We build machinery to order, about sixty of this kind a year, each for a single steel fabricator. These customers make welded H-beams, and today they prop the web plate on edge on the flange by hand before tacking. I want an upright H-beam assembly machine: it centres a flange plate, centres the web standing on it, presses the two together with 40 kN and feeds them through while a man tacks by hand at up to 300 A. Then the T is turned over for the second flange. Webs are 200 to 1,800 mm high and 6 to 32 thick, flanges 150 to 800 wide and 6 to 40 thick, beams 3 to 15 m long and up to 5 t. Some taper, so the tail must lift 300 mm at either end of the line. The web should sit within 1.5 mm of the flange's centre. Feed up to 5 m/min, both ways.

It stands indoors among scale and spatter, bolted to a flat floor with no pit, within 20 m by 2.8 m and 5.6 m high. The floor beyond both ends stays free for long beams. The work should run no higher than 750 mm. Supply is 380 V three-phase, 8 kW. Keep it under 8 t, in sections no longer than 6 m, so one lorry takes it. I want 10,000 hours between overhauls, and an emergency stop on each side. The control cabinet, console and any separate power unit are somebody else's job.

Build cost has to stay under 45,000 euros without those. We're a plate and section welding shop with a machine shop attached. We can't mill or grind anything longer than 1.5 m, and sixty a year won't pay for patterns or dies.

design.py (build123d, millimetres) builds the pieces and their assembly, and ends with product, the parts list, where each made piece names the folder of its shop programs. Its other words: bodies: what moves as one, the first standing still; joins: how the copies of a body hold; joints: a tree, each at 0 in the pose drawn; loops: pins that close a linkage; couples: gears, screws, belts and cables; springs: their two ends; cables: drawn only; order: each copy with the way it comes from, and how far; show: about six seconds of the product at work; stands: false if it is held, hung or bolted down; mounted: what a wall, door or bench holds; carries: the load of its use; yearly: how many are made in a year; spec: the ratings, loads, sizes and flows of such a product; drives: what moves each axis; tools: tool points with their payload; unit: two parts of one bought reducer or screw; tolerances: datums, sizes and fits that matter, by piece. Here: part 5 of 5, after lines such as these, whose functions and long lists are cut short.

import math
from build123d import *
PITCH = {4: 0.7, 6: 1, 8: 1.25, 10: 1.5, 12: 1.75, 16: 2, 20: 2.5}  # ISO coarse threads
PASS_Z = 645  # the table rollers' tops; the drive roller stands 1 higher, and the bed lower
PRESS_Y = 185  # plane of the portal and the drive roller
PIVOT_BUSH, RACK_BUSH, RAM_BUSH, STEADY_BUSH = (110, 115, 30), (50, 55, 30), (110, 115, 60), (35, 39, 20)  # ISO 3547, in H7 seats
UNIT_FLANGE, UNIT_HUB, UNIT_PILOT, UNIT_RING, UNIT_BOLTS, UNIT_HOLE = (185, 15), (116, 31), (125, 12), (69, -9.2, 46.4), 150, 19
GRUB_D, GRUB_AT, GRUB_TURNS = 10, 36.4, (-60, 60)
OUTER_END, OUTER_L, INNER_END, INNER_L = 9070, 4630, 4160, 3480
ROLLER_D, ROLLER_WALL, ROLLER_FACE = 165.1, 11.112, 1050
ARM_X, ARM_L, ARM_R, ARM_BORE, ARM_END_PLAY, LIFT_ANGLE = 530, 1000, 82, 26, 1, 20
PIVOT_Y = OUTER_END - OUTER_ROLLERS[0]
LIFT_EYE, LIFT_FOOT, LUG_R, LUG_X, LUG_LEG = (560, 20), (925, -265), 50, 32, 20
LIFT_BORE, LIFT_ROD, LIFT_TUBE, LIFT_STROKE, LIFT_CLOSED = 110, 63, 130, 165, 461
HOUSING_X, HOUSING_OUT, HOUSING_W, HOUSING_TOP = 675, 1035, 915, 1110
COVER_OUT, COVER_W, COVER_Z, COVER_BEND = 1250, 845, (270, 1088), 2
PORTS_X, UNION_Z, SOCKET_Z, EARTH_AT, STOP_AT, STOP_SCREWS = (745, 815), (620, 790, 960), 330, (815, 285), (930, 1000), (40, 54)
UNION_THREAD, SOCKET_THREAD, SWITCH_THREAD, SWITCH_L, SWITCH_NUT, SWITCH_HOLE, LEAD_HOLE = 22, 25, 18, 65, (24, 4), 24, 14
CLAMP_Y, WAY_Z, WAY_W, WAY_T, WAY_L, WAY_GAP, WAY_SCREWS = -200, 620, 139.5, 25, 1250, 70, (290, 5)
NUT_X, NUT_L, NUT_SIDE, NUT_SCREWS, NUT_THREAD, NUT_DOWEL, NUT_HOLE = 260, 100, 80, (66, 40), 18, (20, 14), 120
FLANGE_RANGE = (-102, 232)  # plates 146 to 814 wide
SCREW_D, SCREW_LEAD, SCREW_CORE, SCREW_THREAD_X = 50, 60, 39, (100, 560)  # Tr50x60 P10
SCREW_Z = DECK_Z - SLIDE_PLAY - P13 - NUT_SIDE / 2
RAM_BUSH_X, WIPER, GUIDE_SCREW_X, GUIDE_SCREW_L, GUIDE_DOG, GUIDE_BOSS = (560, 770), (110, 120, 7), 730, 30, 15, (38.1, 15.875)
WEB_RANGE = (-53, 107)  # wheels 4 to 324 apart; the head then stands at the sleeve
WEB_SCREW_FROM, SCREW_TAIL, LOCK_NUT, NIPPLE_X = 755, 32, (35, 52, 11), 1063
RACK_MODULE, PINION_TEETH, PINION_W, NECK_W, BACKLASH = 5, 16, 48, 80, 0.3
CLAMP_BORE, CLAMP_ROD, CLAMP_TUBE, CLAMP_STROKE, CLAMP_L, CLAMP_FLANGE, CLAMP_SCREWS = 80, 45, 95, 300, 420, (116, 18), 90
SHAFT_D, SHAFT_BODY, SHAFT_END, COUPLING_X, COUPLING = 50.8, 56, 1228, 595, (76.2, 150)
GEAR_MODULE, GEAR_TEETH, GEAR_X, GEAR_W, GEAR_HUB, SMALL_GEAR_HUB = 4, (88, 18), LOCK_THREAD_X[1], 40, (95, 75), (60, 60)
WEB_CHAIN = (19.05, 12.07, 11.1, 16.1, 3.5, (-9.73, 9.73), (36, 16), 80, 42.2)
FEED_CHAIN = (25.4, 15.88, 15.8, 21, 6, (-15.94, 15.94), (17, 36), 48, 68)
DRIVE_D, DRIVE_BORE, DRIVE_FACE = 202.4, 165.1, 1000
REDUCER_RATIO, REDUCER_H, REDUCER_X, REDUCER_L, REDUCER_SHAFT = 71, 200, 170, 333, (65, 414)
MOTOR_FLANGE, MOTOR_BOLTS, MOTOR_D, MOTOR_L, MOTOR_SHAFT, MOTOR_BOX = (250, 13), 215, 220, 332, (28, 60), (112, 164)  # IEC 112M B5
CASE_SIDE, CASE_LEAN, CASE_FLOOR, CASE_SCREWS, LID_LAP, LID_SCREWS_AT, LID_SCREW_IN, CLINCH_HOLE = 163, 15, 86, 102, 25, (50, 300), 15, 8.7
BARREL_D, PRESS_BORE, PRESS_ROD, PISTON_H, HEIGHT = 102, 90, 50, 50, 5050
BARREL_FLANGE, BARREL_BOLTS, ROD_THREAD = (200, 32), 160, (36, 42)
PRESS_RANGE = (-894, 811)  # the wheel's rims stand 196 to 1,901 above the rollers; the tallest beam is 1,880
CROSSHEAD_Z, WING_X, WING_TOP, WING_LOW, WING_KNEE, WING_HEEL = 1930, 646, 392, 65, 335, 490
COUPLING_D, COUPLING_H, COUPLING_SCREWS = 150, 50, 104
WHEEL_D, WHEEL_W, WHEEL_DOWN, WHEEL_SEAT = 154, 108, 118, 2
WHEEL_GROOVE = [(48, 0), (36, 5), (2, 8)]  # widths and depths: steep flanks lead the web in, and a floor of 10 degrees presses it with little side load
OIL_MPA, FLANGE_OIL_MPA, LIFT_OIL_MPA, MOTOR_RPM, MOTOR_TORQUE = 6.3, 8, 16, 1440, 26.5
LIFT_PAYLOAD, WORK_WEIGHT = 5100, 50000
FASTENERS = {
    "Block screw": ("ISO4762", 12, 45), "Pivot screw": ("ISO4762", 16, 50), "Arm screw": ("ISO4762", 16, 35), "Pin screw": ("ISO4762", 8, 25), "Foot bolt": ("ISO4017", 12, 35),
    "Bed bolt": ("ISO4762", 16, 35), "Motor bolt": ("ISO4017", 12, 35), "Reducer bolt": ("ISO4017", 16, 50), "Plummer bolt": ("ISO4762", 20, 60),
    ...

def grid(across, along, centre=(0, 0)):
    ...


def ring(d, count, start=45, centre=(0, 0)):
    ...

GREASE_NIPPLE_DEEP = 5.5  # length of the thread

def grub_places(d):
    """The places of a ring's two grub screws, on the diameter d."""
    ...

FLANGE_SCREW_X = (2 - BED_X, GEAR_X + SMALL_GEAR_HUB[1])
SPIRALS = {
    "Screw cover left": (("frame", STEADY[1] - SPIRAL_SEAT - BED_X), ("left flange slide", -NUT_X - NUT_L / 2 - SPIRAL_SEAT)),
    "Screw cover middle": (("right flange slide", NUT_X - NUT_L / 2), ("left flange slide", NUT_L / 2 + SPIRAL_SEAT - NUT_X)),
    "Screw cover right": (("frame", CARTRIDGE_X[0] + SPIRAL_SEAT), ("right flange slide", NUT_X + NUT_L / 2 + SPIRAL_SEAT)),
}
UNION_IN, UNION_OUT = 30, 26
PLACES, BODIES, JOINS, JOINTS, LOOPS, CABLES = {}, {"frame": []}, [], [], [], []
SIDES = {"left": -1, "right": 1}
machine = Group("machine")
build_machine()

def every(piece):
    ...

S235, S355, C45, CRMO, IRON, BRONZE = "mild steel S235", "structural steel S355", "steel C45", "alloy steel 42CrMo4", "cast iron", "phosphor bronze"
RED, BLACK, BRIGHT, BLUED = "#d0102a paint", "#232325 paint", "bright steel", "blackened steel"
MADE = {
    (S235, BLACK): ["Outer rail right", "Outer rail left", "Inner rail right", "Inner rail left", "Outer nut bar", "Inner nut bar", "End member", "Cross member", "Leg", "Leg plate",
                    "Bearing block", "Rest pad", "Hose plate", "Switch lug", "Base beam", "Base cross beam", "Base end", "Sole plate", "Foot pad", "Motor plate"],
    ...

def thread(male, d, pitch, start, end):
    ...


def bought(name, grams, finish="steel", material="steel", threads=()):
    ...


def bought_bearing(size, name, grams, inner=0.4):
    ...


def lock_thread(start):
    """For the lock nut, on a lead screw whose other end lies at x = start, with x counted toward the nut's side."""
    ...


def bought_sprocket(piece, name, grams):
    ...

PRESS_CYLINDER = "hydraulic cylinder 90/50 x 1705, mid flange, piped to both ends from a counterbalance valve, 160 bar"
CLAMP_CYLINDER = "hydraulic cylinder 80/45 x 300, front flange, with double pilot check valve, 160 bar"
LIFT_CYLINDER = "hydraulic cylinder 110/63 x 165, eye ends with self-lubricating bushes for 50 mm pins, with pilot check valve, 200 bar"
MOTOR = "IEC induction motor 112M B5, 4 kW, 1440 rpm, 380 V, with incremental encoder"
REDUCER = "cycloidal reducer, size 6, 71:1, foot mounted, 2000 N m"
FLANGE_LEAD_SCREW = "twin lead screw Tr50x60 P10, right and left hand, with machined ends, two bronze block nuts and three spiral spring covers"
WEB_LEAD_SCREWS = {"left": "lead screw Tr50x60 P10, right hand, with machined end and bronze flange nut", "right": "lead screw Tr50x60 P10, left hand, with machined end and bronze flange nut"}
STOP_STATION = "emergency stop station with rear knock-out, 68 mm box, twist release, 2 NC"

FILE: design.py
BEARING_UNIT = "piloted flange bearing unit UCFC211-32, shaft 50.8"
EARTH_BRUSH = "welding return brush, 300 A, copper graphite 25 x 40, in a sprung holder on an insulating foot"

PIECES = {name: {"folder": name.lower().replace(" ", "_"), "material": material, "finish": finish} for (material, finish), names in MADE.items() for name in names}
PIECES["Rod coupling"]["threads"] = [thread(False, ROD_THREAD[0], 2, (0, 0, COUPLING_H), (0, 0, 0))]
PIECES.update({name: {"bought": f"{standard} M{d}x{length}", "finish": BLUED} for name, (standard, d, length) in FASTENERS.items()})
PIECES.update({
    "Track screw": bought("low head cap screw DIN 7984 M20x45", 150, BLUED, threads=[thread(True, 20, 2.5, (0, 0, 0), (0, 0, -FASTENERS["Track screw"][2]))]),
    "Carrier washer": {"bought": "ISO7089 M12", "finish": BLUED},
    "Unit washer": {"bought": "ISO7089 M16", "finish": BLUED},
    "Foot washer": bought("large washer ISO7093 M12, 37 x 3", 22, "zinc steel"),
    "Earth washer": bought("toothed lock washer DIN 6798 A M8", 1, "zinc steel", "spring steel"),
    "Clinch nut": {"bought": "CLINCH M6"},
    "Grease nipple": bought("grease nipple M8x1, DIN 71412 A, straight", 4.4, "zinc steel", "zinc steel", [thread(True, 8, 1, (0, 0, -GREASE_NIPPLE_DEEP), (0, 0, 0))]),
    "Earth lug": bought("ring cable lug 2.5 mm2, M8, tinned", 3, "tin", "copper"),
    "Carrier nut": {"bought": "ISO4032 M12", "finish": BLUED},
    "Adjuster nut": {"bought": "ISO4032 M12", "finish": BLUED},
    "Web pin nut": {"bought": "ISO4032 M20", "finish": BLUED},
    "Guide screw": bought("set screw with dog point ISO 4028 M20x30, with locking patch", 55, BLUED, threads=[thread(True, 20, 2.5, (0, 0, GUIDE_SCREW_L), (0, 0, 8))]),
    "Lock nut": bought("bearing lock nut GUK M35x1.5, self-locking", 75, threads=[thread(False, LOCK_NUT[0], 1.5, (0, 0, 0), (0, 0, LOCK_NUT[2]))]),
    "Switch nut": bought("thin lock nut M18x1", 8, "nickel", "brass", [thread(False, SWITCH_THREAD, 1, (0, 0, 0), (0, 0, SWITCH_NUT[1]))]),
    "Grommet": bought("cable grommet for a 44 mm hole, bore 38", 16, "black rubber", "rubber NBR"),
    "Dowel": bought("dowel pin ISO 8734 16x40, m6, hardened", 62),
    "Shim ring": bought("support ring DIN 988 30x42x2.5", 13),
    "Support ring": bought("support ring DIN 988 35x45x2.5", 12),
    "Track shim": bought("shim ring DIN 988 20x28x2", 5),
    "Small key": bought("parallel key DIN 6885 A 10x8x56", 34, material=C45),
    "Shaft key": bought("parallel key DIN 6885 A 14x9x70", 66, material=C45),
    "Drive key": bought("parallel key DIN 6885 A 25x14x70", 177, material=C45),
    **bought_bearing("6211", "ball bearing 6211-2RS, 55x100x21", 610),
    **bought_bearing("6206", "ball bearing 6206-2RS, 30x62x16", 200),
    **bought_bearing("3204", "double-row angular contact ball bearing 3204-2RS, 20x47x20.6", 160),
    **bought_bearing("22216", "spherical roller bearing 22216, sealed, 80x140x33", 2100),
    **bought_bearing("30207", "taper roller bearing 30207, 35x72x18.25", 330, 0.65),
    **bought_bearing("30208", "taper roller bearing 30208, 40x80x19.75", 420, 0.65),
    "Bearing unit housing": bought(BEARING_UNIT, 3300, "green paint", IRON),
    "Bearing unit ring": bought(BEARING_UNIT, 800, BRIGHT, "bearing steel 100Cr6",
                                [thread(False, GRUB_D, PITCH[GRUB_D], a.position, b.position) for a, b in zip(grub_places(UNIT_RING[0]), grub_places(SHAFT_D))]),
    **{piece: bought("wrapped bronze bush {}x{}x{}, graphite-filled, self-lubricating".format(*bush), grams, "bronze", "bronze")
       for piece, bush, grams in (("Pivot bush", PIVOT_BUSH, 220), ("Rack bush", RACK_BUSH, 100), ("Ram bush", RAM_BUSH, 440), ("Steady bush", STEADY_BUSH, 40))},
    "Ram wiper": bought("wiper ring 110x120x7, press-in", 25, "black rubber", "rubber NBR"),
    "Web chain": bought("roller chain 12B-2, duplex, 80 pitches", 3500),
    "Feed chain": bought("roller chain 16B-2, duplex, 48 pitches", 6550),
    **bought_sprocket("Cross shaft sprocket", "sprocket 12B-2, 36 teeth, bore 50.8, two keyways 14", 8300),
    **bought_sprocket("Web screw sprocket", "sprocket 12B-2, 16 teeth, bore 32, two keyways 10", 2300),
    **bought_sprocket("Reducer sprocket", "sprocket 16B-2, 17 teeth, bore 65, keyway 18", 4300),
    **bought_sprocket("Drive sprocket", "sprocket 16B-2, 36 teeth, bore 90, two keyways 25", 16500),
    "Flange screw": bought(FLANGE_LEAD_SCREW, 19000, material=CRMO, threads=[lock_thread(FLANGE_SCREW_X[0])]),
    **{piece: bought(FLANGE_LEAD_SCREW, grams, BLUED, "spring steel") for piece, grams in zip(SPIRALS, (600, 1200, 1100))},
    **{f"Flange screw nut {hand}": bought(FLANGE_LEAD_SCREW, 3900, "bronze", "bronze", [thread(False, 12, 1.75, (*p, NUT_SIDE / 2), (*p, NUT_SIDE / 2 - NUT_THREAD)) for p in grid(*NUT_SCREWS)]) for hand in SIDES},
    **{f"Web screw {hand}": bought(name, 4700, material=CRMO, threads=[lock_thread(WEB_SCREW_FROM)]) for hand, name in WEB_LEAD_SCREWS.items()},
    **{f"Web screw nut {hand}": bought(name, 2200, "bronze", "bronze") for hand, name in WEB_LEAD_SCREWS.items()},
    "Press cylinder barrel": bought(PRESS_CYLINDER, 40000, RED),
    "Press cylinder rod": bought(PRESS_CYLINDER, 33000, "chrome", "steel, hard chromed", [thread(True, ROD_THREAD[0], 2, (0, 0, ROD_THREAD[1]), (0, 0, 0))]),
    "Clamp cylinder barrel": bought(CLAMP_CYLINDER, 12500, "grey paint"),
    "Clamp cylinder rod": bought(CLAMP_CYLINDER, 6300, "chrome", "steel, hard chromed", [thread(False, 20, 2.5, (0, 0, 0), (0, 0, 36))]),
    "Lift cylinder barrel": bought(LIFT_CYLINDER, 18000, BLACK),
    "Lift cylinder rod": bought(LIFT_CYLINDER, 14000, "chrome", "steel, hard chromed"),
    "Reducer housing": bought(REDUCER, 112000, "grey paint", "cast iron", [thread(False, 12, 1.75, (*p, 0), (*p, 26)) for p in ring(MOTOR_BOLTS, 4)]
                              + [thread(False, 6, 1, (*p, REDUCER_L), (*p, REDUCER_L - 16)) for p in ring(CASE_SCREWS, 4)]),
    "Reducer input": bought(REDUCER, 2000),
    "Reducer output": bought(REDUCER, 11000),
    "Motor housing": bought(MOTOR, 24640, "grey paint", "aluminium"),
    "Motor cowl": bought(MOTOR, 840, "black paint"),
    "Motor shaft": bought(MOTOR, 2520),
    "Proximity switch": bought("inductive proximity switch M18x1, flush, 8 mm, 24 V, PNP, M12 plug", 70, "nickel", "brass", [thread(True, SWITCH_THREAD, 1, (0, 0, 0), (0, 0, SWITCH_L - 12))]),
    "Plate sensor": bought("photoelectric sensor M18x1, diffuse, 24 V, PNP", 70, "nickel", "brass", [thread(True, SWITCH_THREAD, 1, (0, 0, 0), (0, 0, SWITCH_L - 12))]),
    "Hose union": bought("hydraulic bulkhead union 15L, M22x1.5", 130, "zinc steel", threads=[thread(True, UNION_THREAD, 1.5, (0, 0, UNION_IN), (0, 0, 0))]),
    **{piece: bought(f"circular connector, keyed panel socket, M25x1.5, {poles}", 120, "nickel", "brass", [thread(True, SOCKET_THREAD, 1.5, (0, 0, UNION_IN), (0, 0, 0))])
       for piece, poles in (("Power socket", "3 poles and earth, 630 V 28 A"), ("Control socket", "19 poles, 100 V 8 A"), ("Switch socket", "4 poles, 100 V 8 A"))},
    "Welding socket": bought("insulated panel socket for welding cable 50-70 mm2, 400 A, M25x1.5", 130, "black plastic", "brass", [thread(True, SOCKET_THREAD, 1.5, (0, 0, UNION_IN), (0, 0, 0))]),
    "Earth brush holder": bought(EARTH_BRUSH, 1100, "brass", "brass"),
    "Earth brush": bought(EARTH_BRUSH, 250, "copper", "copper graphite"),
    "Emergency stop base": bought(STOP_STATION, 71, "grey plastic", "ABS"),
    "Emergency stop lid": bought(STOP_STATION, 54, "yellow plastic", "ABS"),
    "Emergency stop button": bought(STOP_STATION, 14, "red plastic", "PA6"),
})


def push(bore, mpa):
    return math.pi / 4 * bore**2 * mpa


RACK_PER_DEGREE = math.pi * RACK_MODULE * PINION_TEETH / 360
DEGREES_PER_MM = 360 / SCREW_LEAD
FLANGE_RATIO = DEGREES_PER_MM * GEAR_TEETH[1] / GEAR_TEETH[0] * RACK_PER_DEGREE  # mm of rack to one of the slides
WEB_RATIO = DEGREES_PER_MM * WEB_CHAIN[6][1] / WEB_CHAIN[6][0] * RACK_PER_DEGREE
FEED_RATIO = REDUCER_RATIO * FEED_CHAIN[6][1] / FEED_CHAIN[6][0]
CLAMP_EFFICIENCY, FEED_EFFICIENCY = 0.57, 0.87  # a clamp: lead screw 0.77, guides 0.9, racks with their bushes 0.85, gears or chain 0.97
FLANGE_FORCE = round(push(CLAMP_BORE, FLANGE_OIL_MPA) * FLANGE_RATIO * CLAMP_EFFICIENCY, -2)  # both sides together
WEB_FORCE = round(push(CLAMP_BORE, OIL_MPA) * WEB_RATIO * CLAMP_EFFICIENCY, -2)
PRESS_FORCE = round(push(PRESS_BORE, OIL_MPA), -3)
LIFT_LEVER = Vector(LIFT_FOOT).cross(Vector(LIFT_EYE)).Z / math.dist(LIFT_EYE, LIFT_FOOT)  # at its shortest, with the arms down
LIFT_TORQUE = round(push(LIFT_BORE, LIFT_OIL_MPA) * LIFT_LEVER / 1000, -2)
FEED_TORQUE = round(MOTOR_TORQUE * FEED_RATIO * FEED_EFFICIENCY, -2)
FEED_STEP = {"feed": -360, **{f"{line} roller {k}": -360 * DRIVE_D / ROLLER_D for line in ("infeed", "outfeed") for k in range(1, 10)}}

product = {
    "name": "Vertical H-beam assembly machine",
    "yearly": 60,
    "pieces": PIECES,
    "bodies": BODIES,
    "joins": JOINS,
    "joints": JOINTS,
    "loops": LOOPS,
    "springs": [{"copy": f"{piece}-1", **{word: [body, [x, CLAMP_Y, SCREW_Z]] for word, (body, x) in zip(("from", "to"), ends)}} for piece, ends in SPIRALS.items()],
    "couples": [
        {"follows": "reducer output", "drive": "feed", "between": ["Reducer sprocket-1", "Drive sprocket-1"], "belt": "Feed chain-1"},
        {"follows": "feed motor", "drive": "reducer output", "ratio": -REDUCER_RATIO, "between": ["Reducer input-1", "Reducer output-1"], "unit": True},
        {"follows": "flange screw", "drive": "flange clamp", "ratio": -DEGREES_PER_MM, "between": ["Flange screw-1", "Flange screw nut right-1"], "unit": True},
        {"follows": "left flange slide", "drive": "flange screw", "ratio": -1 / DEGREES_PER_MM, "between": ["Flange screw nut left-1", "Flange screw-1"], "unit": True},
        {"follows": "countershaft", "drive": "flange screw", "ratio": -GEAR_TEETH[1] / GEAR_TEETH[0], "between": ["Gear wheel-1", "Screw gear-1"]},
        {"follows": "flange racks", "drive": "countershaft", "ratio": -RACK_PER_DEGREE, "between": ["Rack-3", "Flange pinion shaft-1"]},
        {"follows": "right web screw", "drive": "web clamp", "ratio": DEGREES_PER_MM, "between": ["Web screw right-1", "Web screw nut right-1"], "unit": True},
        {"follows": "cross shaft", "drive": "right web screw", "between": ["Cross shaft sprocket-2", "Web screw sprocket-2"], "belt": "Web chain-2"},
        {"follows": "left web screw", "drive": "cross shaft", "between": ["Web screw sprocket-1", "Cross shaft sprocket-1"], "belt": "Web chain-1"},
        {"follows": "left ram", "drive": "left web screw", "ratio": 1 / DEGREES_PER_MM, "between": ["Web screw nut left-1", "Web screw left-1"], "unit": True},
        {"follows": "web racks", "drive": "cross shaft", "ratio": -RACK_PER_DEGREE, "between": ["Rack-1", "Web pinion shaft-1"]},
    ],

    # A cylinder's brake is its counterbalance or pilot check valve
    "drives": [
        {"joint": "press", "by": ["Press cylinder barrel-1", "Press cylinder rod-1"], "rated": PRESS_FORCE, "peak": PRESS_FORCE, "speed": 65, "brake": True},
        {"joint": "feed", "by": ["Motor housing-1", "Motor shaft-1"], "rated": FEED_TORQUE, "peak": 1.5 * FEED_TORQUE, "speed": round(6 * MOTOR_RPM / FEED_RATIO)},
        {"joint": "flange clamp", "by": ["Clamp cylinder barrel-2", "Clamp cylinder rod-2"], "rated": FLANGE_FORCE, "peak": FLANGE_FORCE, "speed": 40, "brake": True},
        {"joint": "web clamp", "by": ["Clamp cylinder barrel-1", "Clamp cylinder rod-1"], "rated": WEB_FORCE, "peak": WEB_FORCE, "speed": 30, "brake": True},
        *[{"joint": f"{line} lift", "by": [f"Lift cylinder barrel-{k}", f"Lift cylinder rod-{k}"], "rated": LIFT_TORQUE, "peak": LIFT_TORQUE, "speed": 5, "brake": True} for k, line in ((1, "infeed"), (2, "outfeed"))],
    ],
    "tools": [
        {"on": "Press wheel-1", "at": [0, PRESS_Y, CROSSHEAD_Z - WHEEL_DOWN - WHEEL_D / 2 + WHEEL_GROOVE[-1][1]], "payload_kg": 0},
        *[{"on": f"Roller tube-{k}", "at": [0, way * (ARM_L - PIVOT_Y), PASS_Z], "payload_kg": LIFT_PAYLOAD} for k, way in ((2, 1), (11, -1))],
    ],
    # The cabinet (main switch, breakers, PLC, inverter, two-channel safety relay) and the 4 kW hydraulic unit (power-limited pump, relief
    #   valve, and a reducing and a way valve for each cylinder) stand apart and are left out
    # So does the operator's console, on the infeed side in view of the clamps. It has a stop button of its own in the same circuit,
    #   and clamps, press and lifts move only while their buttons are held.
    # 380 V three-phase, 8.5 A, from the inverter behind a 16 A breaker: power socket -> 4 x 2.5 mm2 cable -> feed motor.
    #   The socket's earth pole goes to the motor in that cable, and by a green lead to the earth screw in the left housing.
    # 24 V, 2 A, fused in the cabinet: control socket -> one lead each to the motor's encoder, the crosshead's top and slow-down switches,
    #   both clamp-open switches and the plate sensor (PLC inputs), and to both stop buttons (safety relay, which cuts inverter and valves).
    #   Each lift's down switch has a lead to the socket on its own table (PLC inputs); with a lift up, the feed only inches, and only away from that lift.
    # The press's reducing valve is proportional, and the PLC sets it by the web's height and thickness. A pressure switch in the unit
    #   lets a lift rise only while the press has pressure, and the press rises only with both lifts down. It has pressure at the bottom
    #   of its stroke without a beam too: the sensors that must prove the beam there, and its end on a raised lift, are still to be added. At a stop its way valve shuts the oil in.
    # Oil, 25 L/min: two unions and two hoses each for press and web clamp (6.3 MPa), flange clamp (8 MPa) and both lifts (16 MPa; a full load rises at 13 L/min).
    "cables": CABLES,
    "order": [*machine.before, *machine.steps],
    # Run without a beam, with the interlock between press and lifts bridged
    "show": [
        {"move": {"flange clamp": FLANGE_RANGE[1], "web clamp": WEB_RANGE[1], "press": PRESS_RANGE[1], "infeed lift": 12}, "seconds": 1.5},
        {"move": {"flange clamp": -25, "web clamp": -49, "infeed lift": 0}, "seconds": 1.2},
        {"move": {"press": -480}, "seconds": 1.2},
        {"move": FEED_STEP, "seconds": 2, "steady": True},
        {"move": {"press": 0, "flange clamp": 0, "web clamp": 0, "outfeed lift": 12}, "seconds": 1.2},
    ],
    "carries": [{"on": [f"Roller tube-{k}" for k in range(6, 10)], "newtons": WORK_WEIGHT}],
    "stands": False,
    # The anchors, M16 in each leg and M24 in the base, belong to the foundation and are left out; the legs are levelled on them and grouted
    "mounted": [*every("Leg plate"), *every("Foot pad")],
    # Dowel holes are reamed at assembly. That of a saddle runs on into the bought nut, which is not listed
    "tolerances": {"together": [["Column foot", "Housing top"], ["Column cap", "Beam bottom"], ["Saddle", "Keeper"], *[[f"Inner wall {hand}", f"Bed end {hand}"] for hand in SIDES],
                                *[[f"Outer plate {hand}", "Side strip"] for hand in SIDES],
                                *[["Pivot block", under] for under in ("Outer rail left", "Outer rail right", "Outer nut bar")]]},
    # The mass is an estimate, without the hydraulic unit and the cabinet; the power is that of the feed motor and the pump together.
    "spec": {"grams": 6050000, "size": [2 * COVER_OUT, 2 * OUTER_END, HEIGHT], "volts": 380, "watts": 8000,
             "flows": [{"of": "oil", "bar": 10 * OIL_MPA, "bore": 12, "in": [-PORTS_X[0], HOUSING_W / 2 + UNION_OUT - 2, UNION_Z[2]], "out": [-PORTS_X[0], HOUSING_W / 2 - UNION_IN + 2, UNION_Z[2]]}],
             "loads": [{"on": "Press wheel-1", "newtons": PRESS_FORCE, "way": [0, 0, 1]}, {"on": "Drive roller tube-1", "newtons": PRESS_FORCE, "way": [0, 0, -1]}]},
}
